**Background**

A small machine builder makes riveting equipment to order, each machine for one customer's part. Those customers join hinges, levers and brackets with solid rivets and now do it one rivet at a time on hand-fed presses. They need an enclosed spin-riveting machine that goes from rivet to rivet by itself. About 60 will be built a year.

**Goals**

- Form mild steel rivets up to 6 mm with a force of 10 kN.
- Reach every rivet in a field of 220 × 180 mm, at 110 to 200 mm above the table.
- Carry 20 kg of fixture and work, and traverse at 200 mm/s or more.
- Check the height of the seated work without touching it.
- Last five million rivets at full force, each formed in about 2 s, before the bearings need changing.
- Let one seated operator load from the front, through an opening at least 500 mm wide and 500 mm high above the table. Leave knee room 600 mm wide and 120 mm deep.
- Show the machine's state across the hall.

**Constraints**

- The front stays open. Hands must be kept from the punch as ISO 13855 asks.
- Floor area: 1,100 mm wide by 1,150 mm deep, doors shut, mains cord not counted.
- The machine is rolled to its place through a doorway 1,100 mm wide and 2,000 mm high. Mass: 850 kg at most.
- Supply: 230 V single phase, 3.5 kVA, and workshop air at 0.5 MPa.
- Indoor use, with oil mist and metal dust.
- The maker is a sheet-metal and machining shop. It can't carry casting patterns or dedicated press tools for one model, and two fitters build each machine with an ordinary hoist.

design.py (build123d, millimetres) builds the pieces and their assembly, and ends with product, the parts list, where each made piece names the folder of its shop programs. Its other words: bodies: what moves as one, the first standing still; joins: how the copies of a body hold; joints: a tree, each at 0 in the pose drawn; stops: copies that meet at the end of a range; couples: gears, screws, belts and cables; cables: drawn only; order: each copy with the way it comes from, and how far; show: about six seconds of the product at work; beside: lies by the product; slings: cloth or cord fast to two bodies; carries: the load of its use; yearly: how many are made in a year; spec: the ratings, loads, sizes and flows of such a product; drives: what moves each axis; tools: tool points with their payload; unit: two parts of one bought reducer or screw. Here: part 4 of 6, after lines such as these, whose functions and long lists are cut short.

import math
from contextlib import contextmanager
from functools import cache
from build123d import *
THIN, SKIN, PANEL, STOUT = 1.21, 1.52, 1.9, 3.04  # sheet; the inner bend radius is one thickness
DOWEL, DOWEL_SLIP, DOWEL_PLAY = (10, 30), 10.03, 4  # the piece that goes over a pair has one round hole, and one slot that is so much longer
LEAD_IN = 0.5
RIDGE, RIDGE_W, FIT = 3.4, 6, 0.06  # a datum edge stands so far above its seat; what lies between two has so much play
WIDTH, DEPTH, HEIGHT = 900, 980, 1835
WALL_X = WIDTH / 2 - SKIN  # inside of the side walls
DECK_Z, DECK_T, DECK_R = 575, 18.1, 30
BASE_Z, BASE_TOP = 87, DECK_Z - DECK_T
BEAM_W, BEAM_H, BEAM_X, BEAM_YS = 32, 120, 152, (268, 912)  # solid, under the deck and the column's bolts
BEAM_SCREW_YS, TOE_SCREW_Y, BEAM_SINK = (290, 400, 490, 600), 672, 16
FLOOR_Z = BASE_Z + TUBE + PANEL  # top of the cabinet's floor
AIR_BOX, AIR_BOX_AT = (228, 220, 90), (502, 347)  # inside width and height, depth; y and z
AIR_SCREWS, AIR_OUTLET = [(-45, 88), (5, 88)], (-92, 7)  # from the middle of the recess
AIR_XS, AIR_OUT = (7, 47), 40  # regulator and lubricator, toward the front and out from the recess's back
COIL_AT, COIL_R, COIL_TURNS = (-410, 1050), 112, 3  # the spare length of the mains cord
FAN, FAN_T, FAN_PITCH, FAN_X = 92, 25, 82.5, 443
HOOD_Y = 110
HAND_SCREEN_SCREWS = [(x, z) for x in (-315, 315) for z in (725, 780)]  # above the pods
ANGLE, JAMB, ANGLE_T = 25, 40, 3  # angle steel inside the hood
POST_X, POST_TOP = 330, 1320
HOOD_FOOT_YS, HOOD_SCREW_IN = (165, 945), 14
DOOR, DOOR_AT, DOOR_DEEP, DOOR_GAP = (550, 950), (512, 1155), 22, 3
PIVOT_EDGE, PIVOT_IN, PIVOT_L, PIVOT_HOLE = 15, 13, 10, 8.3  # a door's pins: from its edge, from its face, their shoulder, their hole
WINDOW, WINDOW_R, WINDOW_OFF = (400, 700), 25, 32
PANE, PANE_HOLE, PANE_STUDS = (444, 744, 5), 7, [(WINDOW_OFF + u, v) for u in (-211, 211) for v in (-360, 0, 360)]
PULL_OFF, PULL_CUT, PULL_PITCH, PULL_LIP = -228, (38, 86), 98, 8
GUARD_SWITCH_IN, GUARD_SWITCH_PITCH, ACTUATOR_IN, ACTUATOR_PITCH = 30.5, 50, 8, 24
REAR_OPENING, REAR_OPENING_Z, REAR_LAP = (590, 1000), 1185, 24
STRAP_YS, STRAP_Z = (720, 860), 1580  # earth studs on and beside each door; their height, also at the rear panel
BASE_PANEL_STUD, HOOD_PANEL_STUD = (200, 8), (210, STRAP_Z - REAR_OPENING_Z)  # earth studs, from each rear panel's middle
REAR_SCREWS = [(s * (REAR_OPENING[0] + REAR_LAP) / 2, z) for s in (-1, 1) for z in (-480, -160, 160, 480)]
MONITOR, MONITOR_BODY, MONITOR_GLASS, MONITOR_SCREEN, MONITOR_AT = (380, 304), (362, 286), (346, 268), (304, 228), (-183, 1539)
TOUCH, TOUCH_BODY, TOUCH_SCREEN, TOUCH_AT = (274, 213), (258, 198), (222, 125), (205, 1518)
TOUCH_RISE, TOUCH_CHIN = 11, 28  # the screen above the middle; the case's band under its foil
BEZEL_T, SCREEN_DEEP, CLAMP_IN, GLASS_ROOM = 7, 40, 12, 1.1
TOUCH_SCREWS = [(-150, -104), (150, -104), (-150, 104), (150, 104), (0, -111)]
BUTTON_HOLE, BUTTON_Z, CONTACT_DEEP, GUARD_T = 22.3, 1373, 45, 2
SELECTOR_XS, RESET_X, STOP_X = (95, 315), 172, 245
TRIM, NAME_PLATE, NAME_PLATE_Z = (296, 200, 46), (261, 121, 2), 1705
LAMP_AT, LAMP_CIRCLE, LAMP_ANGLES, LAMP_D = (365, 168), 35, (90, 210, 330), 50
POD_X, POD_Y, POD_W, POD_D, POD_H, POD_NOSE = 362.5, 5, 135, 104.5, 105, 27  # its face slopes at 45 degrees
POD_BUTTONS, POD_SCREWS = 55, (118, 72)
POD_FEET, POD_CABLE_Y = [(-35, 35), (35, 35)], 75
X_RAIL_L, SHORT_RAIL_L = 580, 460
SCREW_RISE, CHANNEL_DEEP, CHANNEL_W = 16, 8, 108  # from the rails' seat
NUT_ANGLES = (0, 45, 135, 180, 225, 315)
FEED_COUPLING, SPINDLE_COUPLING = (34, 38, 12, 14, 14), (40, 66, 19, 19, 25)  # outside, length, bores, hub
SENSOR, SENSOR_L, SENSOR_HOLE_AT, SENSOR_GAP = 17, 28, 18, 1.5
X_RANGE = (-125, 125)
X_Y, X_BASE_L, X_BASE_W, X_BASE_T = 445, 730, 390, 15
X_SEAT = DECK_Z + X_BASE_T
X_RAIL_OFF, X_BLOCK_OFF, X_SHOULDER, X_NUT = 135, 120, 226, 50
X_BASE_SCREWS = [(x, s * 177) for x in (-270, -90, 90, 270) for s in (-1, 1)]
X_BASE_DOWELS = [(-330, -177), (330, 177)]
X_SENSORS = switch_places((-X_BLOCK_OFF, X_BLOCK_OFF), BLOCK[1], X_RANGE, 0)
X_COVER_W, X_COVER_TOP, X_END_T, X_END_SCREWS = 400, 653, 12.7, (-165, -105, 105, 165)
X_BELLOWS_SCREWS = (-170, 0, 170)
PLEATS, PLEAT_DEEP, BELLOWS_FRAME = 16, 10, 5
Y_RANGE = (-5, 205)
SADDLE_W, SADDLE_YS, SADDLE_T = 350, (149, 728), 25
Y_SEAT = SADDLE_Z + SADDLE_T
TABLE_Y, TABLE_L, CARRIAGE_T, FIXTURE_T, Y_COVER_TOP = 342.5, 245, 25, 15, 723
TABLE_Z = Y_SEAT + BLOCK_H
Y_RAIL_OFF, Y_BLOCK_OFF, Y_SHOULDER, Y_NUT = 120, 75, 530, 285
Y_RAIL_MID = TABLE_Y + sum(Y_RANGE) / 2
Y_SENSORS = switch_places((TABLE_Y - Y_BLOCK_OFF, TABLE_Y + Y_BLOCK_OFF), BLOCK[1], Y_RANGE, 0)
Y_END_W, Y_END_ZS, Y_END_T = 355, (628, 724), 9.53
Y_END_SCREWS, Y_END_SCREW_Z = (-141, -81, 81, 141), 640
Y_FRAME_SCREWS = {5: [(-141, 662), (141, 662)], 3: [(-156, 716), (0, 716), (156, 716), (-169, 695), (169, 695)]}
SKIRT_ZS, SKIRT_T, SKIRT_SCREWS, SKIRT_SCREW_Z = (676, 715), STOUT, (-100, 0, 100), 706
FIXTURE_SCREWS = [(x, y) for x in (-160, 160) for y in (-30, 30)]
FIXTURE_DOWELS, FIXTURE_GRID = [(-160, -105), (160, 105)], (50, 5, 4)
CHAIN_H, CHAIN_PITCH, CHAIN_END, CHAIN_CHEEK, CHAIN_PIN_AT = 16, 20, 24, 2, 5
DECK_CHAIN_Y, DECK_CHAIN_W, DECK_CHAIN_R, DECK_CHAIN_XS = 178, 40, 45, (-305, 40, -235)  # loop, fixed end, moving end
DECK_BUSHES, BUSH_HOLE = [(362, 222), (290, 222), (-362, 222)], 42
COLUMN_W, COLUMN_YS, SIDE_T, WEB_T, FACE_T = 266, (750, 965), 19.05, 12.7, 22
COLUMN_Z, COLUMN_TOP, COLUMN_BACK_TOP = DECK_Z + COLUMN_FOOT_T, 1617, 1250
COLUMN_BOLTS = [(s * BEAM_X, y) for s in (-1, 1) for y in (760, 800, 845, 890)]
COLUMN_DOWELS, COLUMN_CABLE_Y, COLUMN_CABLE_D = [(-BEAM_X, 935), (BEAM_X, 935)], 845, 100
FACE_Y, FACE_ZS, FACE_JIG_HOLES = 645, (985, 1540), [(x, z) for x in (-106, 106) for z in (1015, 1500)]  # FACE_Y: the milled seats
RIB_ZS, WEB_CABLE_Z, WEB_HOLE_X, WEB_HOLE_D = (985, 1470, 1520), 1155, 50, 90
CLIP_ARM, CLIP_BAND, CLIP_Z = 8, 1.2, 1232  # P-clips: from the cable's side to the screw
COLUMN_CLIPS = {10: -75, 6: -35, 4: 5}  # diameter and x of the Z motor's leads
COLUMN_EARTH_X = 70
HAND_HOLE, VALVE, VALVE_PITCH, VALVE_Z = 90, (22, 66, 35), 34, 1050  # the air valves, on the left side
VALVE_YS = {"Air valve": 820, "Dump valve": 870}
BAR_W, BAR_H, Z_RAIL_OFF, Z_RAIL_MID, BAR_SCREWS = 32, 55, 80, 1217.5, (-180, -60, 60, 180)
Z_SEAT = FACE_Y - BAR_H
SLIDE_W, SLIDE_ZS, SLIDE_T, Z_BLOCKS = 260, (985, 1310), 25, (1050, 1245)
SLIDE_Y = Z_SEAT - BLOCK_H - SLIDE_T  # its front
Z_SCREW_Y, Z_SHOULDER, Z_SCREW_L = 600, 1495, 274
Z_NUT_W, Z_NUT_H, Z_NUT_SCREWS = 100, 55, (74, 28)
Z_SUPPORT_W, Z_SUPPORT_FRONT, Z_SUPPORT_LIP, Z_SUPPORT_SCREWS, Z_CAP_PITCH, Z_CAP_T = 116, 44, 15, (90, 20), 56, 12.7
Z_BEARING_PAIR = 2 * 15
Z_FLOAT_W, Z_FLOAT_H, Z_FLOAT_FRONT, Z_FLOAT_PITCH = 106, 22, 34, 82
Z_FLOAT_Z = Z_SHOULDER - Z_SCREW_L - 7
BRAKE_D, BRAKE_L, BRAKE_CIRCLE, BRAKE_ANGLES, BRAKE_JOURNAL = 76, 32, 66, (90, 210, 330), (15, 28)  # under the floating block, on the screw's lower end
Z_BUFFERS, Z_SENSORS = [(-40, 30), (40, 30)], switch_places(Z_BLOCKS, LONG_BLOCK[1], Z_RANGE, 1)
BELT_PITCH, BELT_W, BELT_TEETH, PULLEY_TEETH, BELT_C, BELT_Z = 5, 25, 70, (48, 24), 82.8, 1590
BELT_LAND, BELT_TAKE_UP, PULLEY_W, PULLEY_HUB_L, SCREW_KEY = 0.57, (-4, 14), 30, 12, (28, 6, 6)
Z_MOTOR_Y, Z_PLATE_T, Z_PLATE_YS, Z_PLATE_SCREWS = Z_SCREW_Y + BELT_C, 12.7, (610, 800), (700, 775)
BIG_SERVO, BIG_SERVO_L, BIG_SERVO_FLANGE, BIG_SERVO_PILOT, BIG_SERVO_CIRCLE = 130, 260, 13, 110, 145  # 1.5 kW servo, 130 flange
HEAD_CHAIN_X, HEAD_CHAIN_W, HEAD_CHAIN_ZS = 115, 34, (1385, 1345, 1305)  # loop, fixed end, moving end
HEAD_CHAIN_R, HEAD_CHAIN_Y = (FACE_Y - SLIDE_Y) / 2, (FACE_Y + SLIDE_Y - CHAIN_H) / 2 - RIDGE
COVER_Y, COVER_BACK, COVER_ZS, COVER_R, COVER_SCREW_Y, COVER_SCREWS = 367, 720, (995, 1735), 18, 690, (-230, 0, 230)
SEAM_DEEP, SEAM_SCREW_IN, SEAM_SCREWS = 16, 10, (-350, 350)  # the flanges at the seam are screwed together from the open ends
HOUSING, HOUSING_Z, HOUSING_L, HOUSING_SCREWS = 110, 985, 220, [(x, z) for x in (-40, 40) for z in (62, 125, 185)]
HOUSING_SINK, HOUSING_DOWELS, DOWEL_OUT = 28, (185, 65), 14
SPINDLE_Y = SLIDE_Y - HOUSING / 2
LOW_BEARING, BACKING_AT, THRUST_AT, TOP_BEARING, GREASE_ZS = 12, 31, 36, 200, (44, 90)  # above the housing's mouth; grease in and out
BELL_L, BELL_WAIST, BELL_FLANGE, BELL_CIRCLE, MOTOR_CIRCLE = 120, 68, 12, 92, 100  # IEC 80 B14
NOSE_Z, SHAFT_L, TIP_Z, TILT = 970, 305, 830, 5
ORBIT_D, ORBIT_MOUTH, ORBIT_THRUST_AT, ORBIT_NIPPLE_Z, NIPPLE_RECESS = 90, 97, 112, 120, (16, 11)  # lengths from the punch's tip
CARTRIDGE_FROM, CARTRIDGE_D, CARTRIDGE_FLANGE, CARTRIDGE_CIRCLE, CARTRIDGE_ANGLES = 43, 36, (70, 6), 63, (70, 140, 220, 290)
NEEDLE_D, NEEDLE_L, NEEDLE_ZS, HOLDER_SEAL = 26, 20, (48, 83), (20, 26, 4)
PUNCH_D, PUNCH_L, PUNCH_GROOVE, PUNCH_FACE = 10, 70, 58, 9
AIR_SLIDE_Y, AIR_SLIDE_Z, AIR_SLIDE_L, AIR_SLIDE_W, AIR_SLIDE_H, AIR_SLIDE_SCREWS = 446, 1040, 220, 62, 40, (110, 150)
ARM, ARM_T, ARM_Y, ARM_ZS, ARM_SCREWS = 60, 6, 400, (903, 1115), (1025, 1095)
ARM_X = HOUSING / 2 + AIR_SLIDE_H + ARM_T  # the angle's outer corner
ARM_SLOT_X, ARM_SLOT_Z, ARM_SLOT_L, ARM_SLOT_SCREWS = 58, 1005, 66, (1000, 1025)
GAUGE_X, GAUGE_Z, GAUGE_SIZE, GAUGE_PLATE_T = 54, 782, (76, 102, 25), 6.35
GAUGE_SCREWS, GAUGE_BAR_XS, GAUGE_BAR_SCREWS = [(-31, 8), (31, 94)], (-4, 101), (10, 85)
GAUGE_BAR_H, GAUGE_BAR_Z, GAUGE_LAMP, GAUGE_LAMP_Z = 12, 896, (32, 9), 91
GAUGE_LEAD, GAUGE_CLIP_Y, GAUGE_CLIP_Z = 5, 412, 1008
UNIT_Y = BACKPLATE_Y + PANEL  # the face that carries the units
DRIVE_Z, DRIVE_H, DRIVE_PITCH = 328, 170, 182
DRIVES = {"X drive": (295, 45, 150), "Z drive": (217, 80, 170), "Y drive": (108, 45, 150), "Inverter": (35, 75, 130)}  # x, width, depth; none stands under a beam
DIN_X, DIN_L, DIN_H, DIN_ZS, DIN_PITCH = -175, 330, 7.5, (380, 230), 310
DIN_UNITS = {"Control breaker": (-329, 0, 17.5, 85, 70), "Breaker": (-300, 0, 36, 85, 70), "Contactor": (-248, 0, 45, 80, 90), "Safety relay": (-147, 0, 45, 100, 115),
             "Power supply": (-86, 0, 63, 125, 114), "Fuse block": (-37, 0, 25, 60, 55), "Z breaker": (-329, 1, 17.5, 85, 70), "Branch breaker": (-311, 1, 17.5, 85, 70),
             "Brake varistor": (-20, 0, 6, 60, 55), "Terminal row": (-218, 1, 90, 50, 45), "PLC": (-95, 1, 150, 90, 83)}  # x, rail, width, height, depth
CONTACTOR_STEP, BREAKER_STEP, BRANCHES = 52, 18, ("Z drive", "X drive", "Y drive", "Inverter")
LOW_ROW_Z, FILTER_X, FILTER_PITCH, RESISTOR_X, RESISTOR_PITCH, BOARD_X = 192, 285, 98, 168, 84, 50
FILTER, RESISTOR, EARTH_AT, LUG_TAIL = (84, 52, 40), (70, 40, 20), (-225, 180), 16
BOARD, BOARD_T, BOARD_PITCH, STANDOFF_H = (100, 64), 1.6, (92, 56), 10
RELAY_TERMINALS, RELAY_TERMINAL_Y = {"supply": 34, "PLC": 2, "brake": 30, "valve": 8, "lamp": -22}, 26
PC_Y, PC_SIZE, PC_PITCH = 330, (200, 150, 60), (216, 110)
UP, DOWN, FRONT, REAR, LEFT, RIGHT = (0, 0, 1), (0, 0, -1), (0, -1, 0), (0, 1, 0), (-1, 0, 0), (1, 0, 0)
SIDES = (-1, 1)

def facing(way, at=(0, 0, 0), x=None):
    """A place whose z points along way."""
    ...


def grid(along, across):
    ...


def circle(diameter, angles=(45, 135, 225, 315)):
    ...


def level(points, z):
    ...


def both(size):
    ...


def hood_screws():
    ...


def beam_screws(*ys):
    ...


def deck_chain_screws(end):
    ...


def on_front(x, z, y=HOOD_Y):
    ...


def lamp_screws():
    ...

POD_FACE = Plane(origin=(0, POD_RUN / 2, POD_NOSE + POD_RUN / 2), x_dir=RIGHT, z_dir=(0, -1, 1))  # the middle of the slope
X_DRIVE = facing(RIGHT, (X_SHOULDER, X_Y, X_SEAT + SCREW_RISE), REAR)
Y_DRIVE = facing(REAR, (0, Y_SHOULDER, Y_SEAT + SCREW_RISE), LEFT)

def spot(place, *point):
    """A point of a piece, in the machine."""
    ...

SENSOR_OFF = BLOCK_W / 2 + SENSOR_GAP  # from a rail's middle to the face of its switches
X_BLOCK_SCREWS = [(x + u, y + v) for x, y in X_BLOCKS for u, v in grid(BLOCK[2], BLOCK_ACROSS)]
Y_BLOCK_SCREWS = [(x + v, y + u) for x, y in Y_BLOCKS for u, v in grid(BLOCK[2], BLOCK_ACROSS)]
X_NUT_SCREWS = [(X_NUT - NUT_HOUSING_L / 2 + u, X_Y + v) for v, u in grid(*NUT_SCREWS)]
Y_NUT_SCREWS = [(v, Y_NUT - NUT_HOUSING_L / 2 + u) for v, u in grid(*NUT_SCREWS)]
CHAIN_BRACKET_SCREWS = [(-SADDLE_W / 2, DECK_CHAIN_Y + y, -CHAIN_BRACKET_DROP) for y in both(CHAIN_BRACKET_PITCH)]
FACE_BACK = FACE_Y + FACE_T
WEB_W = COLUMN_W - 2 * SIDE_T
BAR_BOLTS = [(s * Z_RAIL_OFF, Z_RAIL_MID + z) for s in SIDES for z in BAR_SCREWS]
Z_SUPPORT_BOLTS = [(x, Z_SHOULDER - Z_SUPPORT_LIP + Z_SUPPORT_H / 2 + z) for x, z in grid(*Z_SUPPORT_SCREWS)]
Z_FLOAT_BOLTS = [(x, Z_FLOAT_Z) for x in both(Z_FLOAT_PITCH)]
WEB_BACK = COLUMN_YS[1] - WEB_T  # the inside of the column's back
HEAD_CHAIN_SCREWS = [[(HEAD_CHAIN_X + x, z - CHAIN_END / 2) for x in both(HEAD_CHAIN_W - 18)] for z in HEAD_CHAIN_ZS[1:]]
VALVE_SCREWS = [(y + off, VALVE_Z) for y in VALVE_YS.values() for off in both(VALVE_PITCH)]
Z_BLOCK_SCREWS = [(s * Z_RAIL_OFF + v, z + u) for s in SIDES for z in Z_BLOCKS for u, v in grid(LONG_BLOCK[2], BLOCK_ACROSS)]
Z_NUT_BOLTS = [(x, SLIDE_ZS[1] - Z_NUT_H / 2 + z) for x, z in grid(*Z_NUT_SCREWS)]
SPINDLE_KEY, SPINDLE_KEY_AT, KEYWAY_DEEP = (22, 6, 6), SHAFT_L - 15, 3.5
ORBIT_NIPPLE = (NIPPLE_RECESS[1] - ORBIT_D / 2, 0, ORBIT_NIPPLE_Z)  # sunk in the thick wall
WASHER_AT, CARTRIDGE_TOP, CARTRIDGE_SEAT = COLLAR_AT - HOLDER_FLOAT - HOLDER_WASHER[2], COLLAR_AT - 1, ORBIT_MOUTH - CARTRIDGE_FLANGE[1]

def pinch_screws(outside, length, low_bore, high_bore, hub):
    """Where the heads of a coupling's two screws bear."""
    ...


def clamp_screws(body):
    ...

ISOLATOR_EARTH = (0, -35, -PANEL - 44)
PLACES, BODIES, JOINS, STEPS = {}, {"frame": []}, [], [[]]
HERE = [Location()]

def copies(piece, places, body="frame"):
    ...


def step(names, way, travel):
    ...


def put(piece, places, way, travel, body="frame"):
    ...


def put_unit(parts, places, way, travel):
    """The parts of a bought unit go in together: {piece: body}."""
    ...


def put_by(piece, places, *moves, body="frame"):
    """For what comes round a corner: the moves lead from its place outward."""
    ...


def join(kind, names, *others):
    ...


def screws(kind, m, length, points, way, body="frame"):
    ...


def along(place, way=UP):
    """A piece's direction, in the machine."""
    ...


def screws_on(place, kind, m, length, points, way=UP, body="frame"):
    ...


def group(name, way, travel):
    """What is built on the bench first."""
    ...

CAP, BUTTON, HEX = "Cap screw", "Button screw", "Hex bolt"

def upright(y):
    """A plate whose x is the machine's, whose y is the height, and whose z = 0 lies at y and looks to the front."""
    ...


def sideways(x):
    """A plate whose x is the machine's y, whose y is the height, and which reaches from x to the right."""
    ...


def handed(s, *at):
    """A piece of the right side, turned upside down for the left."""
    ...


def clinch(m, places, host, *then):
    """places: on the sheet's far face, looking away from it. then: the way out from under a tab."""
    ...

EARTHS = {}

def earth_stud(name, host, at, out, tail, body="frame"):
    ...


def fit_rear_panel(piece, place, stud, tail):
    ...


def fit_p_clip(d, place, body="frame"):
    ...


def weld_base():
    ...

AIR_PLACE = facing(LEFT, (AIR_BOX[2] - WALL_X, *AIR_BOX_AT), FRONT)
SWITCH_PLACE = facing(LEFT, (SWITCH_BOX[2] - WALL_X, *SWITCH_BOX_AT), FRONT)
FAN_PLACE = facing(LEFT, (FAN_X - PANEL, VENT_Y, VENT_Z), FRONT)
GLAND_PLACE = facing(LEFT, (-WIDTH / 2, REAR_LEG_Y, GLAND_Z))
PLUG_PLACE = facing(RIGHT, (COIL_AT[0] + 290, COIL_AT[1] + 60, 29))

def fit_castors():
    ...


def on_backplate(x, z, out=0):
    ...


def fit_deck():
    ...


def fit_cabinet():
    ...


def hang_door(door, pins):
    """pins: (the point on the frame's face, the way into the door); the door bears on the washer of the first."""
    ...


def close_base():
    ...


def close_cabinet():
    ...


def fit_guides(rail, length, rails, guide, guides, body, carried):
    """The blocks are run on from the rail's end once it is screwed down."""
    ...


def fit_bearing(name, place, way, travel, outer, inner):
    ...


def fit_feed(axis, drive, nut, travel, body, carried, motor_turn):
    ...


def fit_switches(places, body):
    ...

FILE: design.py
X_SWITCHES = [Pos(x, X_Y - X_RAIL_OFF + SENSOR_OFF + SENSOR_HOLE_AT, X_SEAT) * Rot(0, 0, 90) for x in X_SENSORS]

Y_SWITCHES = [Pos(SENSOR_OFF + SENSOR_HOLE_AT - Y_RAIL_OFF, y, Y_SEAT + RIDGE) for y in Y_SENSORS]
Z_SWITCHES = [facing(LEFT, (-Z_RAIL_OFF - BAR_W / 2, Z_SEAT + SENSOR_HOLE_AT - 4, z), REAR) for z in Z_SENSORS]
X_BELLOWS_ZS, Y_BELLOWS_ZS = (X_SEAT + 2, X_COVER_TOP), (Y_SEAT + 2, Y_COVER_TOP)
X_BELLOWS = (X_COVER_W, X_BELLOWS_ZS, (X_BASE_L - SADDLE_W) / 2 - BELLOWS_FRAME)
FRONT_BELLOWS = (SADDLE_W, Y_BELLOWS_ZS, TABLE_Y - TABLE_L / 2 - SADDLE_YS[0] - BELLOWS_FRAME)
REAR_BELLOWS = (SADDLE_W, Y_BELLOWS_ZS, SADDLE_YS[1] - TABLE_Y - TABLE_L / 2 - BELLOWS_FRAME)
X_FRAME = (X_COVER_W, X_BELLOWS_ZS, (X_COVER_W - 28, 13), tuple((3, x, X_COVER_TOP - 7) for x in X_BELLOWS_SCREWS))
Y_FRAME = (SADDLE_W, Y_BELLOWS_ZS, (2 * Y_END_SCREWS[-1] - 20, 16), tuple((m, x, z) for m, points in Y_FRAME_SCREWS.items() for x, z in points))
DECK_CHAIN_Z = DECK_Z + CHAIN_H / 2 + DECK_CHAIN_R  # the middle of its loop
DECK_CHAIN = (DECK_CHAIN_W, DECK_CHAIN_R, *[x - DECK_CHAIN_XS[0] for x in DECK_CHAIN_XS[1:]])
DECK_CHAIN_LIFT = DECK_CHAIN_Z + DECK_CHAIN_R - CHAIN_H / 2 - Y_SEAT
HEAD_CHAIN = (HEAD_CHAIN_W, HEAD_CHAIN_R, *[HEAD_CHAIN_ZS[0] - z for z in HEAD_CHAIN_ZS[1:]])


def fit_cross_slide():
    join("press", put("Dowel", [Pos(x, X_Y + y, X_SEAT - DOWEL[1]) for x, y in X_BASE_DOWELS], UP, 20), "Deck-1")
    put("X base", [Pos(0, 0, X_SEAT)], UP, 30)
    screws(CAP, 8, 20, [(x, X_Y + y, X_SEAT - 8.5) for x, y in X_BASE_SCREWS], UP)
    fit_guides("X rail", X_RAIL_L, [Pos(0, X_Y + s * X_RAIL_OFF, X_SEAT) for s in SIDES], "X block", both(2 * X_BLOCK_OFF), "frame", "saddle")
    fit_feed("x", X_DRIVE, X_NUT - X_SHOULDER, X_RANGE, "frame", "saddle", Rot(0, 180, 0))
    fit_switches(X_SWITCHES, "frame")
    with group("deck chain", UP, 120):
        ends = copies("Deck chain foot", [Pos(DECK_CHAIN_XS[1], DECK_CHAIN_Y, DECK_Z)]) + copies("Deck chain head", [Pos(DECK_CHAIN_XS[2], DECK_CHAIN_Y, Y_SEAT)], "saddle")
        chain = copies("Deck chain", [facing(FRONT, (DECK_CHAIN_XS[0], DECK_CHAIN_Y, DECK_CHAIN_Z), RIGHT)])
        step(chain + ends, UP, 30)
        join("snap", chain, *ends)
        put("Chain bracket", [Pos(0, 0, Y_SEAT)], FRONT, 60, "saddle")
        screws(CAP, 4, 12, level(deck_chain_screws(2), Y_SEAT - STOUT), DOWN, "saddle")
    screws(BUTTON, 4, 10, level(deck_chain_screws(1), DECK_Z + 2), UP)
    put("Saddle", [Pos(0, 0, Y_SEAT)], UP, 60, "saddle")
    screws(CAP, 6, 25, level(X_BLOCK_SCREWS, Y_SEAT - 7), UP, "saddle")
    screws(CAP, 6, 20, level(X_NUT_SCREWS, Y_SEAT - CHANNEL_DEEP - 7), UP, "saddle")
    screws(CAP, 4, 10, [(x - STOUT, y, Y_SEAT + z) for x, y, z in CHAIN_BRACKET_SCREWS], LEFT, "saddle")

    rails = [Pos(s * Y_RAIL_OFF, Y_RAIL_MID, Y_SEAT) * Rot(0, 0, 90) for s in SIDES]
    fit_guides("Y rail", SHORT_RAIL_L, rails, "Y block", [TABLE_Y - Y_RAIL_MID + y for y in both(2 * Y_BLOCK_OFF)], "saddle", "table")
    fit_feed("y", Y_DRIVE, Y_NUT - Y_SHOULDER, Y_RANGE, "saddle", "table", Rot(180, 0, 0))
    fit_switches(Y_SWITCHES, "saddle")
    top = TABLE_Z + CARRIAGE_T
    put("Carriage", [Pos(0, TABLE_Y, top)], UP, 40, "table")
    screws(CAP, 6, 25, level(Y_BLOCK_SCREWS + Y_NUT_SCREWS, top - 7), UP, "table")
    join("press", put("Dowel", [Pos(x, TABLE_Y + y, top + FIXTURE_T - 2 - DOWEL[1]) for x, y in FIXTURE_DOWELS], UP, 30, "table"), "Carriage-1")
    put("Fixture plate", [Pos(0, TABLE_Y, top + FIXTURE_T)], UP, 30, "table")
    screws(CAP, 8, 20, [(x, TABLE_Y + y, top + FIXTURE_T - 8.5) for x, y in FIXTURE_SCREWS], UP, "table")

    for y, way, across, piece, length in ((SADDLE_YS[0], FRONT, RIGHT, "Front bellows", FRONT_BELLOWS[2]), (SADDLE_YS[1], REAR, LEFT, "Rear bellows", REAR_BELLOWS[2])):
        end = facing(way, (0, y, 0), across)
        put("Y end plate", [end], way, 30, "saddle")
        screws_on(end, CAP, 5, 12, [(x, Y_END_SCREW_Z, Y_END_T - 5) for x in Y_END_SCREWS], UP, "saddle")
        frame, cover = step(copies("Y bellows frame", [end], "saddle") + copies(piece, [end * Pos(0, 0, -BELLOWS_FRAME - length)], "saddle"), UP, 80)
        join("glue", [cover], frame, "Carriage-1")
        screws_on(end, CAP, 5, 10, level(Y_FRAME_SCREWS[5], Y_END_T - 5), UP, "saddle")
        screws_on(end, BUTTON, 3, 14, level(Y_FRAME_SCREWS[3], Y_END_T), UP, "saddle")
    for s, piece in zip(SIDES, ("X end plate", "X motor end plate")):
        out = (s, 0, 0)
        end = facing(out, (s * X_BASE_L / 2, X_Y, 0), (0, s, 0))
        put(piece, [end * Pos(0, DECK_Z)], UP, 90)
        screws_on(end, CAP, 5, 25, [(x, DECK_Z + X_BASE_T / 2, X_END_T) for x in X_END_SCREWS])
        frame, cover = step(copies("X bellows frame", [end]) + copies("X bellows", [end * Pos(0, 0, -BELLOWS_FRAME - X_BELLOWS[2])]), UP, 80)
        join("glue", [cover], frame, "Saddle-1")
        screws_on(end, BUTTON, 3, 16, [(x, z, X_END_T) for _, x, z in X_FRAME[3]])
    for s in SIDES:
        side = facing((s, 0, 0), (s * SADDLE_W / 2, TABLE_Y, sum(SKIRT_ZS) / 2), (0, s, 0))
        put("Skirt", [side], (s, 0, 0), 20, "table")
        screws_on(side, BUTTON, 4, 8, [(x, SKIRT_SCREW_Z - sum(SKIRT_ZS) / 2, SKIRT_T) for x in SKIRT_SCREWS], UP, "table")


Z_SCREW = Pos(0, Z_SCREW_Y, Z_SHOULDER)
Z_MOTOR = facing(DOWN, (0, Z_MOTOR_Y, COLUMN_TOP + Z_PLATE_T), REAR)
VALVES = {name: facing(LEFT, (-COLUMN_W / 2, y, VALVE_Z), FRONT) for name, y in VALVE_YS.items()}


def on_face(points, y):
    return [(x, y, z) for x, z in points]


def fit_column():
    with group("column", REAR, 450):
        foot = put("Column foot", [Pos(0, 0, DECK_Z)], UP, 30)
        sides = put("Column side", [sideways(-COLUMN_W / 2), sideways(WEB_W / 2)], UP, 30)
        face = put("Face plate", [upright(FACE_Y)], FRONT, 30)
        ribs = put("Column rib", [Pos(0, (FACE_BACK + COLUMN_YS[0]) / 2, z) for z in RIB_ZS], REAR, 310)  # welded to the face before the webs shut them in
        front = put("Column front", [upright(COLUMN_YS[0] + WEB_T)], REAR, 230)
        back = put("Column back", [upright(COLUMN_YS[1])], REAR, 30)
        join("weld", sides + front + back, *foot)
        join("weld", front + back + ribs + face, *sides)
        join("weld", ribs, *face)
        join("snap", put("Column bush", [facing(REAR, (WEB_HOLE_X, COLUMN_YS[0] + WEB_T, WEB_CABLE_Z))], REAR, 25), *front)
    screws(CAP, 16, 65, level(COLUMN_BOLTS, COLUMN_Z), UP)
    put(f"{CAP} M12x140", [facing(DOWN, p) for p in level(beam_screws(TOE_SCREW_Y), BASE_TOP - BEAM_H + BEAM_SINK)], DOWN, 180)
    join("press", put("Dowel", [Pos(x, y, DECK_Z - DOWEL[1] / 2) for x, y in COLUMN_DOWELS], UP, 45), "Deck-1")
    for d, x in COLUMN_CLIPS.items():
        fit_p_clip(d, facing(FRONT, (x, WEB_BACK, CLIP_Z), RIGHT))
    earth = facing(FRONT, (COLUMN_EARTH_X, WEB_BACK, CLIP_Z), DOWN)  # a masked thread: the welded column has no room for a stud gun
    EARTHS["column"] = earth * Pos(0, 0, 0.6)
    put("Toothed washer", [earth], FRONT, 10)
    put("Earth lug", [EARTHS["column"]], FRONT, 10)
    screws_on(earth, BUTTON, 4, 10, [(0, 0, 1.4)])
    for name, place in VALVES.items():
        put(name, [place], LEFT, 30)
    screws(BUTTON, 4, 10, [(-COLUMN_W / 2 - 2, y, z) for y, z in VALVE_SCREWS], LEFT)
    put("Rail bar", [upright(Z_SEAT) * Pos(s * Z_RAIL_OFF, Z_RAIL_MID) for s in SIDES], FRONT, 30)
    screws(CAP, 8, 45, on_face(BAR_BOLTS, Z_SEAT + 25), FRONT)
    rails = [facing(FRONT, (s * Z_RAIL_OFF, Z_SEAT, Z_RAIL_MID), UP) for s in SIDES]
    fit_guides("Z rail", SHORT_RAIL_L, rails, "Z block", [z - Z_RAIL_MID for z in Z_BLOCKS], "frame", "head")
    fit_switches(Z_SWITCHES, "frame")
    with group("z ball screw", FRONT, 120):
        nut, top = Pos(0, Z_SCREW_Y, SLIDE_ZS[1]), Z_BEARING_PAIR
        screw, _ = step(copies("Z screw", [Z_SCREW], "z screw") + copies("Z nut", [nut], "head"), FRONT, 30)
        put("Z nut housing", [nut], DOWN, 120, "head")
        screws_on(nut, CAP, 8, 25, level(circle(65, NUT_ANGLES), 12), UP, "head")
        for z, way in ((-Z_NUT_H, DOWN), (0, UP)):
            put("Buffer", [nut * facing(way, p) for p in level(Z_BUFFERS, z)], way, 15, "head")
        put("Z support", [Z_SCREW], UP, 130)
        for k in range(2):
            fit_bearing("Z thrust", Z_SCREW * Pos(0, 0, 15 * k), UP, 120, "frame", "z screw")
        put("Locknut M25", [Z_SCREW * Pos(0, 0, top)], UP, 90, "z screw")
        put("Z bearing cap", [Z_SCREW * Pos(0, 0, top)], UP, 90)
        screws_on(Z_SCREW, CAP, 8, 25, level(grid(Z_CAP_PITCH, Z_CAP_PITCH), top + Z_CAP_T))
        fit_bearing("6205", Z_SCREW * Pos(0, 0, -Z_SCREW_L - 15), DOWN, 30, "frame", "z screw")
        join("snap", put("Circlip 25", [Z_SCREW * Pos(0, 0, -Z_SCREW_L - 16.25)], DOWN, 10, "z screw"), screw)
        put("Z floating block", [Pos(0, Z_SCREW_Y, Z_FLOAT_Z)], DOWN, 40)
        brake = Pos(0, Z_SCREW_Y, Z_FLOAT_Z - Z_FLOAT_H / 2)
        _, hub = put_unit({"Brake body": "frame", "Brake disc": "z screw"}, [brake], DOWN, 40)
        join("press", [hub], screw)
        screws_on(brake, CAP, 4, 40, level(circle(BRAKE_CIRCLE, BRAKE_ANGLES), -BRAKE_L), DOWN)
        put("Screw key", [Pos(20 / 2 - 3.5, Z_SCREW_Y, BELT_Z - 5)], RIGHT, 10, "z screw")
        put("Screw pulley", [Pos(0, Z_SCREW_Y, BELT_Z)], UP, 50, "z screw")
        screws("Set screw", 6, 12, [(0, Z_SCREW_Y + 20 / 2 + 12, BELT_Z - (PULLEY_W + PULLEY_HUB_L) / 2)], REAR, "z screw")
    screws(CAP, 10, 70, on_face(Z_SUPPORT_BOLTS, Z_SCREW_Y - Z_SUPPORT_FRONT + 35), FRONT)
    screws(CAP, 8, 70, on_face(Z_FLOAT_BOLTS, Z_SCREW_Y - Z_FLOAT_FRONT + 25), FRONT)
    with group("z motor", UP, 70):
        put("Z motor plate", [Pos(0, Z_MOTOR_Y, COLUMN_TOP + Z_PLATE_T)], UP, 30)
        put_unit({"Z servo": "frame", "Z servo shaft": "z motor"}, [Z_MOTOR], UP, 70)
        screws_on(Z_MOTOR, CAP, 8, 25, level(circle(BIG_SERVO_CIRCLE), -BIG_SERVO_FLANGE), DOWN)
        pulley = facing(DOWN, (0, Z_MOTOR_Y, BELT_Z), REAR)
        put("Motor pulley", [pulley], DOWN, 50, "z motor")
        screws_on(pulley, "Set screw", 6, 8, [(0, 22 / 2 + 8, -(PULLEY_W + PULLEY_HUB_L) / 2)], REAR, "z motor")
    STEPS[-1].append({"put": copies("Belt", [Pos(0, Z_SCREW_Y, BELT_Z)]), "in_place": "wound"})  # it is endless, and slipped over the pulleys with the motor slid forward
    feet = [(x, y, COLUMN_TOP + Z_PLATE_T) for x in both(COLUMN_W - SIDE_T) for y in Z_PLATE_SCREWS]
    put("Washer M8", [Pos(*p) for p in feet], UP, 10)
    screws(CAP, 8, 25, [(x, y, z + 1.6) for x, y, z in feet], UP)


SPINDLE = Pos(0, SPINDLE_Y, HOUSING_Z)
TIP = Pos(0, SPINDLE_Y, TIP_Z)
PUNCH = TIP * Rot(0, TILT, 0)
SPINDLE_MOTOR = facing(DOWN, (0, SPINDLE_Y, HOUSING_Z + HOUSING_L + BELL_L), LEFT)
AIR_SLIDE = facing(RIGHT, (HOUSING / 2, AIR_SLIDE_Y, AIR_SLIDE_Z), UP)
GAUGE_Y = ARM_Y + ARM_T


def fit_head():
    with group("z slide", FRONT, 150):
        ram = put("Z slide", [upright(SLIDE_Y)], UP, 30, "head")
        join("press", put("Dowel", [facing(REAR, (0, SLIDE_Y - DOWEL_OUT, HOUSING_Z + z)) for z in HOUSING_DOWELS], FRONT, 30, "head"), *ram)
    screws(CAP, 6, 25, on_face(Z_BLOCK_SCREWS, SLIDE_Y + 7), FRONT, "head")
    screws(CAP, 10, 30, on_face(Z_NUT_BOLTS, SLIDE_Y + 11), FRONT, "head")
    with group("spindle", FRONT, 60):
        put("Spindle housing", [SPINDLE], UP, 30, "head")
        with group("spindle shaft", DOWN, 300):
            shaft = put("Spindle shaft", [Pos(0, SPINDLE_Y, NOSE_Z)], UP, 30, "spindle")
            _, low_ring = fit_bearing("6206", SPINDLE * Pos(0, 0, LOW_BEARING), UP, 290, "head", "spindle")
            put("Spacer ring", [SPINDLE * Pos(0, 0, LOW_BEARING + 16)], UP, 270, "spindle")
            put("Backing ring", [SPINDLE * Pos(0, 0, BACKING_AT)], UP, 270, "spindle")
            put_unit({"81206 shaft washer": "spindle", "81206 housing washer": "head"}, [SPINDLE * Pos(0, 0, THRUST_AT)], UP, 270)
        join("press", put("Spindle seal", [SPINDLE * Pos(0, 0, 2)], DOWN, 30, "head"), "Spindle housing-1")
        inner_ring, top_ring = fit_bearing("6206", SPINDLE * Pos(0, 0, TOP_BEARING), UP, 100, "head", "spindle")
        join("press", [low_ring, top_ring], "Spindle housing-1")
        join("press", [inner_ring], *shaft)
        put("Locknut M30", [SPINDLE * Pos(0, 0, TOP_BEARING + 16)], UP, 80, "spindle")
        put("Elbow nipple", [SPINDLE * facing(LEFT, (-HOUSING / 2, 0, GREASE_ZS[0]), DOWN)], LEFT, 10, "head")
    screws_on(SPINDLE, CAP, 10, 100, [(x, HOUSING_SINK - HOUSING / 2, z) for x, z in HOUSING_SCREWS], FRONT, "head")
    put("Spindle key", [Pos(19 / 2 - 3.5, SPINDLE_Y, NOSE_Z + SPINDLE_KEY_AT)], RIGHT, 10, "spindle")
    hubs = Pos(0, SPINDLE_Y, NOSE_Z + SHAFT_L - 28)
    coupling = put("Spindle coupling", [hubs], UP, 40, "spindle")
    screws_on(hubs, CAP, 4, 12, pinch_screws(*SPINDLE_COUPLING)[:1], FRONT, "spindle")
    with group("spindle motor", UP, 130):
        bell = SPINDLE * Pos(0, 0, HOUSING_L)
        put("Motor bell", [bell], UP, 30, "head")
        _, motor_shaft = step(copies("Spindle motor", [SPINDLE_MOTOR], "head") + copies("Spindle motor shaft", [SPINDLE_MOTOR * Rot(0, 0, 180)], "spindle"), UP, 50)
        for point in level(circle(MOTOR_CIRCLE), BELL_L - BELL_FLANGE):
            screws_on(bell, HEX, 6, 20, [point], DOWN, "head")
    for point in level(circle(BELL_CIRCLE), BELL_FLANGE):
        screws_on(bell, HEX, 6, 20, [point], UP, "head")
    put(f"{CAP} M4x12", [hubs * facing(FRONT, pinch_screws(*SPINDLE_COUPLING)[1])], FRONT, 50, "spindle")
    join("clamp", coupling, *shaft, motor_shaft)

    mouth = along(PUNCH, DOWN)
    with group("orbital head", DOWN, 45):
        put("Orbital head", [TIP], UP, 30, "spindle")
        put_unit({"81206 shaft washer": "punch", "81206 housing washer": "spindle"}, [PUNCH * Pos(0, 0, ORBIT_THRUST_AT)], mouth, 45)
        put("Punch holder", [PUNCH], mouth, 40, "punch")
        with group("needle cartridge", mouth, 70):
            cartridge = put("Needle cartridge", [PUNCH], UP, 30, "spindle")
            for z, way in zip(NEEDLE_ZS, (mouth, along(PUNCH))):
                cup, _ = step(copies("Needle cup", [PUNCH * Pos(0, 0, z)], "spindle") + copies("Needles", [PUNCH * Pos(0, 0, z + 1.05)], "punch"), way, 30)
                join("press", [cup], *cartridge)
            join("press", put("Holder seal", [PUNCH * Pos(0, 0, CARTRIDGE_FROM + LEAD_IN)], mouth, 10, "spindle"), *cartridge)
            put("Holder washer", [PUNCH * Pos(0, 0, WASHER_AT)], along(PUNCH), 10, "spindle")
        screws_on(PUNCH, CAP, 4, 16, level(circle(CARTRIDGE_CIRCLE, CARTRIDGE_ANGLES), CARTRIDGE_SEAT), DOWN, "spindle")
        put("Grease nipple", [TIP * facing(LEFT, ORBIT_NIPPLE)], LEFT, 20, "spindle")
    with group("punch", mouth, 40):
        put("Punch", [PUNCH], UP, 30, "punch")
        join("press", put("O-ring", [PUNCH * Pos(0, 0, PUNCH_GROOVE)], along(PUNCH), 20, "punch"), "Punch holder-1")  # squeezed 17 %, it holds the punch by friction and lets a hand pull it

    put_unit({"Air slide body": "head", "Air slide table": "gauge"}, [AIR_SLIDE], RIGHT, 30)
    screws_on(AIR_SLIDE, CAP, 5, 30, [(x, 0, 20) for x in AIR_SLIDE_SCREWS], UP, "head")
    with group("gauge", FRONT, 80):
        put("Gauge plate", [upright(GAUGE_Y)], UP, 30, "gauge")
        gauge = upright(GAUGE_Y) * Pos(GAUGE_X, GAUGE_Z)
        fronts = [copies(piece, [gauge * Pos(0, 0, GAUGE_SIZE[2])], "gauge")[0] for piece in ("Gauge face", "Gauge lamp")]
        case, *_ = step(copies("Gauge", [gauge], "gauge") + fronts, FRONT, 30)
        join("glue", fronts, case)
        screws_on(gauge, CAP, 4, 25, level(GAUGE_SCREWS, GAUGE_SIZE[2] - 4), UP, "gauge")
        put("Gauge bar", [upright(GAUGE_Y) * Pos(0, GAUGE_BAR_Z)], FRONT, 30, "gauge")
        screws(CAP, 4, 25, [(x, GAUGE_Y - 20, GAUGE_BAR_Z) for x in GAUGE_BAR_SCREWS], FRONT, "gauge")
        put("Gauge arm", [facing(UP, (ARM_X, ARM_Y, sum(ARM_ZS) / 2), REAR)], FRONT, 80, "gauge")
        screws(CAP, 5, 12, [(ARM_SLOT_X, ARM_Y, z) for z in ARM_SLOT_SCREWS], FRONT, "gauge")
        fit_p_clip(GAUGE_LEAD, facing(RIGHT, (ARM_X, GAUGE_CLIP_Y, GAUGE_CLIP_Z), REAR), "gauge")
    screws(CAP, 5, 12, [(ARM_X, AIR_SLIDE_Y, z) for z in ARM_SCREWS], RIGHT, "gauge")

    seats = ((FACE_Y - RIDGE, "frame"), (SLIDE_Y - RIDGE, "head"))
    ends = [copies("Head chain end", [facing(FRONT, (HEAD_CHAIN_X, y, z), DOWN)], body)[0] for (y, body), z in zip(seats, HEAD_CHAIN_ZS[1:])]
    chain = copies("Head chain", [facing(LEFT, (HEAD_CHAIN_X, HEAD_CHAIN_Y, HEAD_CHAIN_ZS[0]), DOWN)])
    step(chain + ends, RIGHT, 50)
    join("snap", chain, *ends)
    for (y, body), points in zip(seats, HEAD_CHAIN_SCREWS):
        put(f"{BUTTON} M4x10", [facing(FRONT, p) for p in on_face(points, y - 2)], FRONT, 30, body)
    for s in SIDES:
        put("Head cover", [handed(s, 0, 0, sum(COVER_ZS) / 2)], (s, 0, 0), 150)
        screws(BUTTON, 4, 10, [(s * (COLUMN_W / 2 + PANEL), COVER_SCREW_Y, sum(COVER_ZS) / 2 + z) for z in COVER_SCREWS], (s, 0, 0))
    seam = [(COVER_Y + SEAM_SCREW_IN, sum(COVER_ZS) / 2 + z) for z in SEAM_SCREWS]
    screws(CAP, 4, 10, [(-PANEL, y, z) for y, z in seam], LEFT)
    put("Flange nut", [facing(RIGHT, (PANEL, y, z)) for y, z in seam], RIGHT, 8)


def door_place(s):
    return facing((-s, 0, 0), (s * WIDTH / 2, *DOOR_AT), REAR)


def door_pivot(s):
    return s * (WIDTH / 2 - PIVOT_IN), DOOR_AT[0] + DOOR[0] / 2 - PIVOT_EDGE, DOOR_AT[1]


def guard_switch_place(s):
    return facing(REAR, (s * (WALL_X - GUARD_SWITCH_IN), DOOR_AT[0] - DOOR[0] / 2 - DOOR_GAP, DOOR_AT[1]), (-s, 0, 0))


def corner(at, x, y):
    """An angle bar whose legs point along x and y."""
    return facing(Vector(x).cross(Vector(y)), at, x)


def fit_control(place, knob, guard=False):
    out = along(place)
    if guard:
        put("Stop guard", [place], out, 30)
    barrel, head = put_unit({"Button barrel": "frame", knob: "frame"}, [place * Pos(0, 0, GUARD_T * guard)], out, 50)
    join("snap", [head], barrel)
    put("Contact block", [place * Pos(0, 0, -SKIN)], along(place, DOWN), 25)


def fit_display(name, place, body, *fronts, rise=0):
    case, *fronts = step(copies(name, [place]) + [c for front in fronts for c in copies(f"{name} {front}", [place * Pos(0, rise, BEZEL_T - 2)])], FRONT, 50)
    join("glue", fronts, case)
    put("Panel clamp", [place * facing(DOWN, (x, y, -SCREEN_DEEP), (math.copysign(1, x), 0, 0)) for x, y in clamp_screws(body)], REAR, 50)
    screws_on(place, CAP, 4, 10, level(clamp_screws(body), -SCREEN_DEEP - 2), DOWN)


DOORS = {-1: "left door", 1: "right door"}
LAMP = Pos(*LAMP_AT, HEIGHT)

def fit_hood():
    with group("hood", UP, HEIGHT - DECK_Z + 100):
        shell = put("Hood shell", HERE, UP, 30)
        touch = on_front(*TOUCH_AT)
        clinch(4, [touch * facing(DOWN, (x, z, -SKIN)) for x, z in TOUCH_SCREWS], *shell)
        inside = HOOD_Y + SKIN
        angles = put("Front post", [corner((s * POST_X, inside, (DECK_Z + POST_TOP) / 2), (s, 0, 0), REAR) for s in SIDES], REAR, 40)
        angles += put("Lintel", [corner((0, inside, POST_TOP), REAR, UP)], REAR, 40)
        for s in SIDES:
            inward = (-s, 0, 0)
            angles += put("Hood foot", [corner((s * WALL_X, sum(HOOD_FOOT_YS) / 2, DECK_Z), inward, UP)], inward, 40)
            angles += put("Door sill", [corner((s * WALL_X, DOOR_AT[0], DOOR_AT[1] + k * (DOOR[1] / 2 + DOOR_GAP)), inward, (0, 0, k)) for k in SIDES], inward, 40)
            angles += put("Door jamb", [corner((s * WALL_X, DOOR_AT[0] - DOOR[0] / 2 - DOOR_GAP, DOOR_AT[1]), inward, FRONT)], inward, 50)
        join("weld", angles, *shell)
        wall = put("Rear wall", HERE, REAR, 40)
        clinch(4, [facing(FRONT, (x, DEPTH - SKIN, REAR_OPENING_Z + z)) for x, z in REAR_SCREWS], *wall)
        roof = put("Roof", [Pos(0, 0, HEIGHT)], UP, 30)
        clinch(4, [facing(DOWN, p) for p in level(lamp_screws(), HEIGHT - SKIN)], *roof)
        join("weld", wall + roof, *shell)
        join("weld", roof, *wall)
        earth_stud("hood", *shell, (-WALL_X, 290, DECK_Z + 50), RIGHT, FRONT)
        earth_stud("rear wall", *wall, (-380, DEPTH - SKIN, STRAP_Z), FRONT, RIGHT)
        for s, door in DOORS.items():
            earth_stud(f"beside the {door}", *shell, (s * WALL_X, STRAP_YS[1], STRAP_Z), (-s, 0, 0), FRONT)
        with group("hand screen", REAR, 40):
            screen = put("Hand screen", HERE, UP, 30)
            clinch(4, [facing(REAR, (x, HOOD_Y + SKIN + PANEL, z)) for x, z in HAND_SCREEN_SCREWS], *screen)
        screws(BUTTON, 4, 8, [(x, HOOD_Y, z) for x, z in HAND_SCREEN_SCREWS], FRONT)
        join("snap", put("Lead grommet", [LAMP], UP, 10), *roof)
        _, stem, lens = put_unit({"Lamp foot": "frame", "Lamp body": "lamp", "Lamp lens": "lamp"}, [LAMP], UP, 30)
        join("snap", [lens], stem)
        screws(BUTTON, 4, 10, level(lamp_screws(), HEIGHT + 4), UP)
        fit_display("Monitor", on_front(*MONITOR_AT), MONITOR_BODY, "screen", "glass")
        put("Touch plate", [touch], FRONT, 20)
        screws_on(touch, BUTTON, 4, 8, level(TOUCH_SCREWS, SKIN))
        fit_display("Touch panel", touch * Pos(0, 0, SKIN), TOUCH_BODY, "screen", rise=TOUCH_RISE)
        for x in SELECTOR_XS:
            fit_control(on_front(x, BUTTON_Z), "Selector knob")
        fit_control(on_front(RESET_X, BUTTON_Z), "Reset button")
        fit_control(on_front(STOP_X, BUTTON_Z), "Stop head", guard=True)
        join("glue", put("Roof trim", [on_front(0, HEIGHT)], FRONT, 20) + put("Name plate", [on_front(TOUCH_AT[0], NAME_PLATE_Z)], FRONT, 20), *shell)
    for x, y in hood_screws():
        inward = -math.copysign(1, x)
        put_by(f"{HEX} M6x12", [Pos(x, y, DECK_Z + ANGLE_T)], (0, 0, 70), (40 * inward, 0, 0), (0, 0, 150), (150 * inward, 0, 0))
    for s, body in DOORS.items():
        door, switch, inward = door_place(s), guard_switch_place(s), (-s, 0, 0)
        put("Guard switch", [switch], REAR, 30)
        screws_on(switch, CAP, 4, 30, [(0, y, 22) for y in both(GUARD_SWITCH_PITCH)])
        put_by("Flange nut", [switch * facing(DOWN, (0, y, -ANGLE_T)) for y in both(GUARD_SWITCH_PITCH)], (0, -10, 0), Vector(inward) * 160)
        with group(body, (s, 0, 0), 50):
            leaf = put("Side door", [door], UP, 30, body)
            join("weld", put("Weld stud", [door * Pos(x, y, SKIN) for x, y in PANE_STUDS], inward, 30, body), *leaf)  # by stud gun
            earth_stud(body, *leaf, (s * WALL_X, STRAP_YS[0], STRAP_Z), inward, REAR, body)
            put("Pane", [door * Pos(WINDOW_OFF, 0, SKIN)], inward, 30, body)
            put("Flange nut", [door * Pos(x, y, SKIN + PANE[2]) for x, y in PANE_STUDS], inward, 20, body)
            put("Door pull", [door * Pos(PULL_OFF, 0)], (s, 0, 0), 30, body)
            screws_on(door, BUTTON, 3, 5, [(PULL_OFF, y, SKIN) for y in both(PULL_PITCH)], UP, body)
            put("Guard actuator", [door], inward, 30, body)
            screws_on(door, BUTTON, 3, 8, [(-DOOR[0] / 2, y, SKIN + ACTUATOR_IN) for y in both(ACTUATOR_PITCH)], LEFT, body)
        x, y, z = door_pivot(s)
        hang_door(door, [((x, y, z + k * (DOOR[1] / 2 + DOOR_GAP)), (0, 0, -k)) for k in SIDES])
    rear = facing(REAR, (0, DEPTH, REAR_OPENING_Z), LEFT)
    fit_rear_panel("Hood rear panel", rear, HOOD_PANEL_STUD, (1, 0, 0))
    screws_on(rear, BUTTON, 4, 8, level(REAR_SCREWS, SKIN))
    for s in SIDES:
        pod = Pos(s * POD_X, POD_Y, DECK_Z)
        face = pod * POD_FACE.location
        with group(f"{'left' if s < 0 else 'right'} pod", UP, 30):
            box = put("Pod body", [pod], UP, 30)
            for x, y in grid(*POD_SCREWS):
                clinch(3, [face * facing(DOWN, (x, y, -2 * SKIN))], *box, (-x / 2, 0, 0))
            join("snap", put("Lead grommet", [pod * Pos(0, POD_CABLE_Y, SKIN)], UP, 10), *box)
        screws_on(pod, BUTTON, 5, 10, level(POD_FEET, SKIN))
        with group(f"{'left' if s < 0 else 'right'} pod lid", along(face), 90):
            put("Pod lid", [pod], UP, 30)
            fit_control(face * Pos(-s * POD_BUTTONS / 2, 0), "Start button")
            fit_control(face * Pos(s * POD_BUTTONS / 2, 0), "Pause button")
        screws_on(face, BUTTON, 3, 6, level(grid(*POD_SCREWS), 0))
    put("Mains plug", [PLUG_PLACE], UP, 30)


weld_base()
fit_castors()
fit_deck()
fit_cross_slide()
fit_column()
fit_head()
fit_cabinet()
close_base()
fit_hood()
close_cabinet()


# ======================================================================== Cables
CABLES = []
BLACK_LEAD, GREY_LEAD, ORANGE_LEAD, GREEN_LEAD, AIR_TUBE = "black rubber", "grey rubber", "#e07a1e rubber", "#3f9a3a rubber", "#2a7fd4 plastic"
EARTH_LEAD, PALE_LEAD = "#9ab82a rubber", "#d9dbde rubber"


def lay(d, finish, *route):
    """route: points, and a body's name wherever the cable passes to that body. Corners are rounded to 3.2 diameters."""
    body, points, through = "frame", [], []
    for item in route:
        if isinstance(item, str):
            body = item
        else:
            points.append((body, Vector(item)))
    ways = [(b - a).normalized() for (_, a), (_, b) in zip(points, points[1:])]
    for (body, p), come, go in zip(points, ways[:1] + ways, ways + ways[-1:]):
        back = 3.2 * d * math.tan(math.radians(come.get_angle(go)) / 2)
        for q, way in ((p - come * back, come), (p + go * back, go)) if back > 0.5 else ((p, go),):
            through.append([body, [round(v, 2) for v in q], [round(v, 4) for v in way]])
    CABLES.append({"d": d, "finish": finish, "through": through})


def terminal(unit, dx=0, dz=0):
    """A point on the face of one of the cabinet's units."""
    if unit in DRIVES:
        x, z, deep = DRIVES[unit][0], DRIVE_Z, DRIVES[unit][2]
    elif unit in DIN_UNITS:
        x, z, deep = DIN_UNITS[unit][0], DIN_ZS[DIN_UNITS[unit][1]], DIN_UNITS[unit][4]
    else:
        x, deep = {"Mains filter": (FILTER_X, FILTER[2]), "Brake resistor": (RESISTOR_X, RESISTOR[2]), "Relay board": (BOARD_X, STANDOFF_H + BOARD_T)}[unit]
        z = LOW_ROW_Z
    return x + dx, UNIT_Y + deep, z + dz


def relay_terminal(name):
    return terminal("Relay board", -RELAY_TERMINALS[name], RELAY_TERMINAL_Y * (-1 if name in ("supply", "PLC") else 1))


def out_to(start, y):
    return start, (start[0], y, start[2])


def bridge(d, finish, start, end, y):
    lay(d, finish, *out_to(start, y), *out_to(end, y)[::-1])


def up_through_deck(start, lane, hole, top):
    """From a unit under the beams, forward over the backplate, and up through a hole."""
    z = BASE_TOP - BEAM_H + 22 + (lane - 750) / 6
    return *out_to(start, lane), (hole[0], lane, BASE_TOP - BEAM_H - 15), (hole[0], lane, z), (*hole, z), (*hole, top)


def up_column(start, x, y, top):
    return *out_to(start, y), (x, y, BASE_TOP - BEAM_H - 10), (x, y, top)


def to_valve(name, across, out, z):
    """From inside the column through its hand hole, and down to the top of a valve."""
    end = spot(VALVES[name], across, VALVE[1] / 2, out)
    return (-WEB_W / 4, end[1], z), (end[0], end[1], z), end


def round_loop(r):
    """Eight corners that keep a cable on the middle of a chain's loop: across the loop, and toward its crown."""
    return circle(2 * r / math.cos(math.pi / 16), [11.25 + 22.5 * n for n in range(8)])


def in_bush(bush, k, count):
    (x, y), = circle(26, [360 * k / count])
    return DECK_BUSHES[bush][0] + x, DECK_BUSHES[bush][1] + y


def off_lug(name, run=15):
    """An earth wire leaves its lug along the tail."""
    return spot(EARTHS[name], LUG_TAIL, 0, 2.5), spot(EARTHS[name], LUG_TAIL + run, 0, 2.5)


def strap(start, end, bow, body="frame"):
    """An earth wire between two studs; its bow is the slack for a door or a panel that comes off."""
    (a, past_a), (b, past_b) = off_lug(start), off_lug(end)
    lay(4, EARTH_LEAD, a, past_a, Vector(past_a) + bow, body, Vector(past_b) + bow, past_b, b)


def wire_earths():
    supply, end = spot(SWITCH_PLACE * Pos(0, 0, PANEL), *ISOLATOR_EARTH), terminal("Terminal row", -40, 6)
    lay(4, EARTH_LEAD, supply, (end[0], *supply[1:]), *out_to(end, supply[1])[::-1])
    bridge(4, EARTH_LEAD, terminal("Terminal row", -40, -6), spot(on_backplate(*EARTH_AT), LUG_TAIL - 3, 0, 5.6), 640)
    end, before = off_lug("frame", 35)
    lay(4, EARTH_LEAD, *out_to(terminal("Terminal row", -32, -6), before[1]), before, end)
    end, before = off_lug("column", 150)
    lay(4, EARTH_LEAD, *up_column(terminal("Terminal row", -24, -6), 10, COLUMN_CABLE_Y + 35, before[2] - 200), before, end)
    end, before = off_lug("hood", 25)
    lay(4, EARTH_LEAD, *up_through_deck(terminal("Terminal row", -16, -6), 846, in_bush(2, 1, 3), before[2]), before, end)
    strap("floor, rear", "base rear panel", (70, 0, 0))
    strap("floor, front", "front skin", (-35, 0, 0))
    strap("floor, hatch", "hatch", (50, 0, 0), "hatch")
    strap("rear wall", "hood rear panel", (0, -90, 0))
    for s, door in DOORS.items():
        strap(f"beside the {door}", door, (-s * 60, 0, 0), door)


def wire_cabinet():
    switch_x, switch_y, switch_z = spot(SWITCH_PLACE, 0, 0, -48)
    gland, plug = spot(GLAND_PLACE, 0, 0, 0), spot(PLUG_PLACE, 0, 0, 0)
    coil = circle(2 * COIL_R, [-90 - 22.5 * n for n in range(16 * COIL_TURNS + 3)])
    coil = [(COIL_AT[0] + x, plug[1] - (plug[1] - COIL_AT[1]) * n / len(coil), COIL_R + 10 + z) for n, (x, z) in enumerate(coil)]
    lay(11, BLACK_LEAD, plug, (plug[0] - 80, *plug[1:]), *coil, (gland[0] - 110, *gland[1:]), (-330, *gland[1:]), (-320, switch_y + 14, switch_z - 14), (switch_x, switch_y + 14, switch_z - 14))
    breaker = terminal("Breaker", 0, 14)
    lay(9, BLACK_LEAD, (switch_x, switch_y - 14, breaker[2] - 30), (breaker[0], switch_y - 14, breaker[2] - 30), (breaker[0], 700, breaker[2]), breaker)
    bridge(9, BLACK_LEAD, terminal("Breaker", 0, -14), terminal("Mains filter", 28, 10), 765)
    bridge(9, BLACK_LEAD, terminal("Mains filter", -28, 10), terminal("Contactor", -12, 14), 777)
    bridge(9, BLACK_LEAD, terminal("Contactor", -12, -14), terminal("Contactor", CONTACTOR_STEP + 10, 14), 700)
    bridge(9, BLACK_LEAD, terminal("Contactor", CONTACTOR_STEP + 10, -14), terminal("Terminal row", -31, 6), 715)
    for k, drive in enumerate(BRANCHES):  # 2.5 mm2 up to each breaker, and on to the Z drive; 1 mm2 behind those of 10 A
        bridge(8, BLACK_LEAD, terminal("Terminal row", 8 * k - 22, 6), terminal("Z breaker", k * BREAKER_STEP, 14), 660 + 9 * k)
        bridge(7 if k else 9, BLACK_LEAD, terminal("Z breaker", k * BREAKER_STEP, -14), terminal(drive, -8, -70), 789 + 8 * k)
    bridge(9, BLACK_LEAD, terminal("Mains filter", -10, -10), terminal("Control breaker", 0, 14), 753)
    bridge(7, BLACK_LEAD, terminal("Control breaker", 0, -14), terminal("Power supply", 15, -24), 725)
    bridge(5, BLACK_LEAD, terminal("Inverter", -20, -50), terminal("Brake resistor", -20, 0), 742)
    bridge(6, GREY_LEAD, terminal("Power supply", 0, 40), terminal("Fuse block", 0, 10), 710)
    bridge(6, GREY_LEAD, terminal("Fuse block", 0, -10), terminal("Terminal row", 11, 6), 730)
    for k, end in enumerate((terminal("PLC", -65, 16), terminal("Safety relay", 0, -20), relay_terminal("supply"))):
        bridge(4, GREY_LEAD, terminal("Terminal row", 18 + 7 * k, 6), end, 700 + 6 * k)
    for k in range(2):
        bridge(4, GREY_LEAD, terminal("Safety relay", 0, 20 - 8 * k), terminal("Contactor", k * CONTACTOR_STEP + 2, 0), 742 - 6 * k)
    bridge(4, GREY_LEAD, terminal("Safety relay", 5, -12), terminal("PLC", -55, 16), 722)
    bridge(6, GREY_LEAD, terminal("PLC", 62, -16), relay_terminal("PLC"), 690)
    bridge(3, GREY_LEAD, relay_terminal("valve"), terminal("Safety relay", -16, -20), 736)
    bridge(4, GREY_LEAD, relay_terminal("brake"), terminal("Safety relay", 16, -20), 748)
    bridge(4, GREY_LEAD, terminal("Safety relay", 16, 25), terminal("Brake varistor", 0, 10), 738)  # two cores, to both ends of the brake's coil
    bus = [("PLC", 62, 16), ("Inverter", 12, 68), ("Y drive", 0, 68), ("Z drive", 0, 68), ("X drive", 0, 68)]
    for k, (a, b) in enumerate(zip(bus, bus[1:])):
        bridge(5, GREEN_LEAD, terminal(a[0], a[1] + 6 * (k > 0), a[2]), terminal(b[0], b[1] - 6, b[2]), 756)
    for start, z, lane in ((terminal("Terminal row", 39, 6), 50, 750), (terminal("Safety relay", 16, 10), 32, 762)):  # 24 V for the drives' logic, and their STO inputs
        for drive, x, _ in bus[1:]:
            bridge(4, GREY_LEAD, start, terminal(drive, x - 6, z), lane)
            start = terminal(drive, x + 6, z)
    for s, finish in zip(SIDES, (BLACK_LEAD, "red rubber")):
        fan = spot(FAN_PLACE, 1.5 * s, 0, FAN_T)
        lay(1.6, finish, *out_to(terminal("Terminal row", 40 - 2 * s, -6), fan[1]), fan)
    for k, (d, finish, start) in enumerate(((5, GREY_LEAD, terminal("Terminal row", 30, -6)), (5, GREEN_LEAD, terminal("PLC", 50, 16)))):
        lay(d, finish, *up_through_deck(start, 826 + 8 * k, (20 * k - 40, PC_Y), FLOOR_Z + PC_SIZE[2]))
    air = spot(AIR_PLACE, AIR_XS[1] + 24, AIR_OUTLET[1], PANEL + AIR_OUT)
    hole = AIR_BOX_AT[0] + AIR_OUTLET[0]
    x, y, over = -24, COLUMN_CABLE_Y - 23, BASE_TOP - 55
    lay(6, AIR_TUBE, air, (air[0], hole, air[2]), (x, hole, air[2]), (x, hole, over), (x, y, over), (x, y, WEB_CABLE_Z + 10), *to_valve("Dump valve", 0, 25, WEB_CABLE_Z + 10))
    a, b = [spot(place, 0, -VALVE[1] / 2, 25) for place in VALVES.values()]
    lay(6, AIR_TUBE, b, (*b[:2], b[2] - 30), (*a[:2], a[2] - 30), a)
    for k, name in enumerate(VALVES):
        z = WEB_CABLE_Z - 20 + 8 * k
        lay(4, GREY_LEAD, *up_column(terminal("Safety relay", -16, 20 - 9 * k), 10 * k - 15, COLUMN_CABLE_Y - 32, z), *to_valve(name, 0, 10, z))
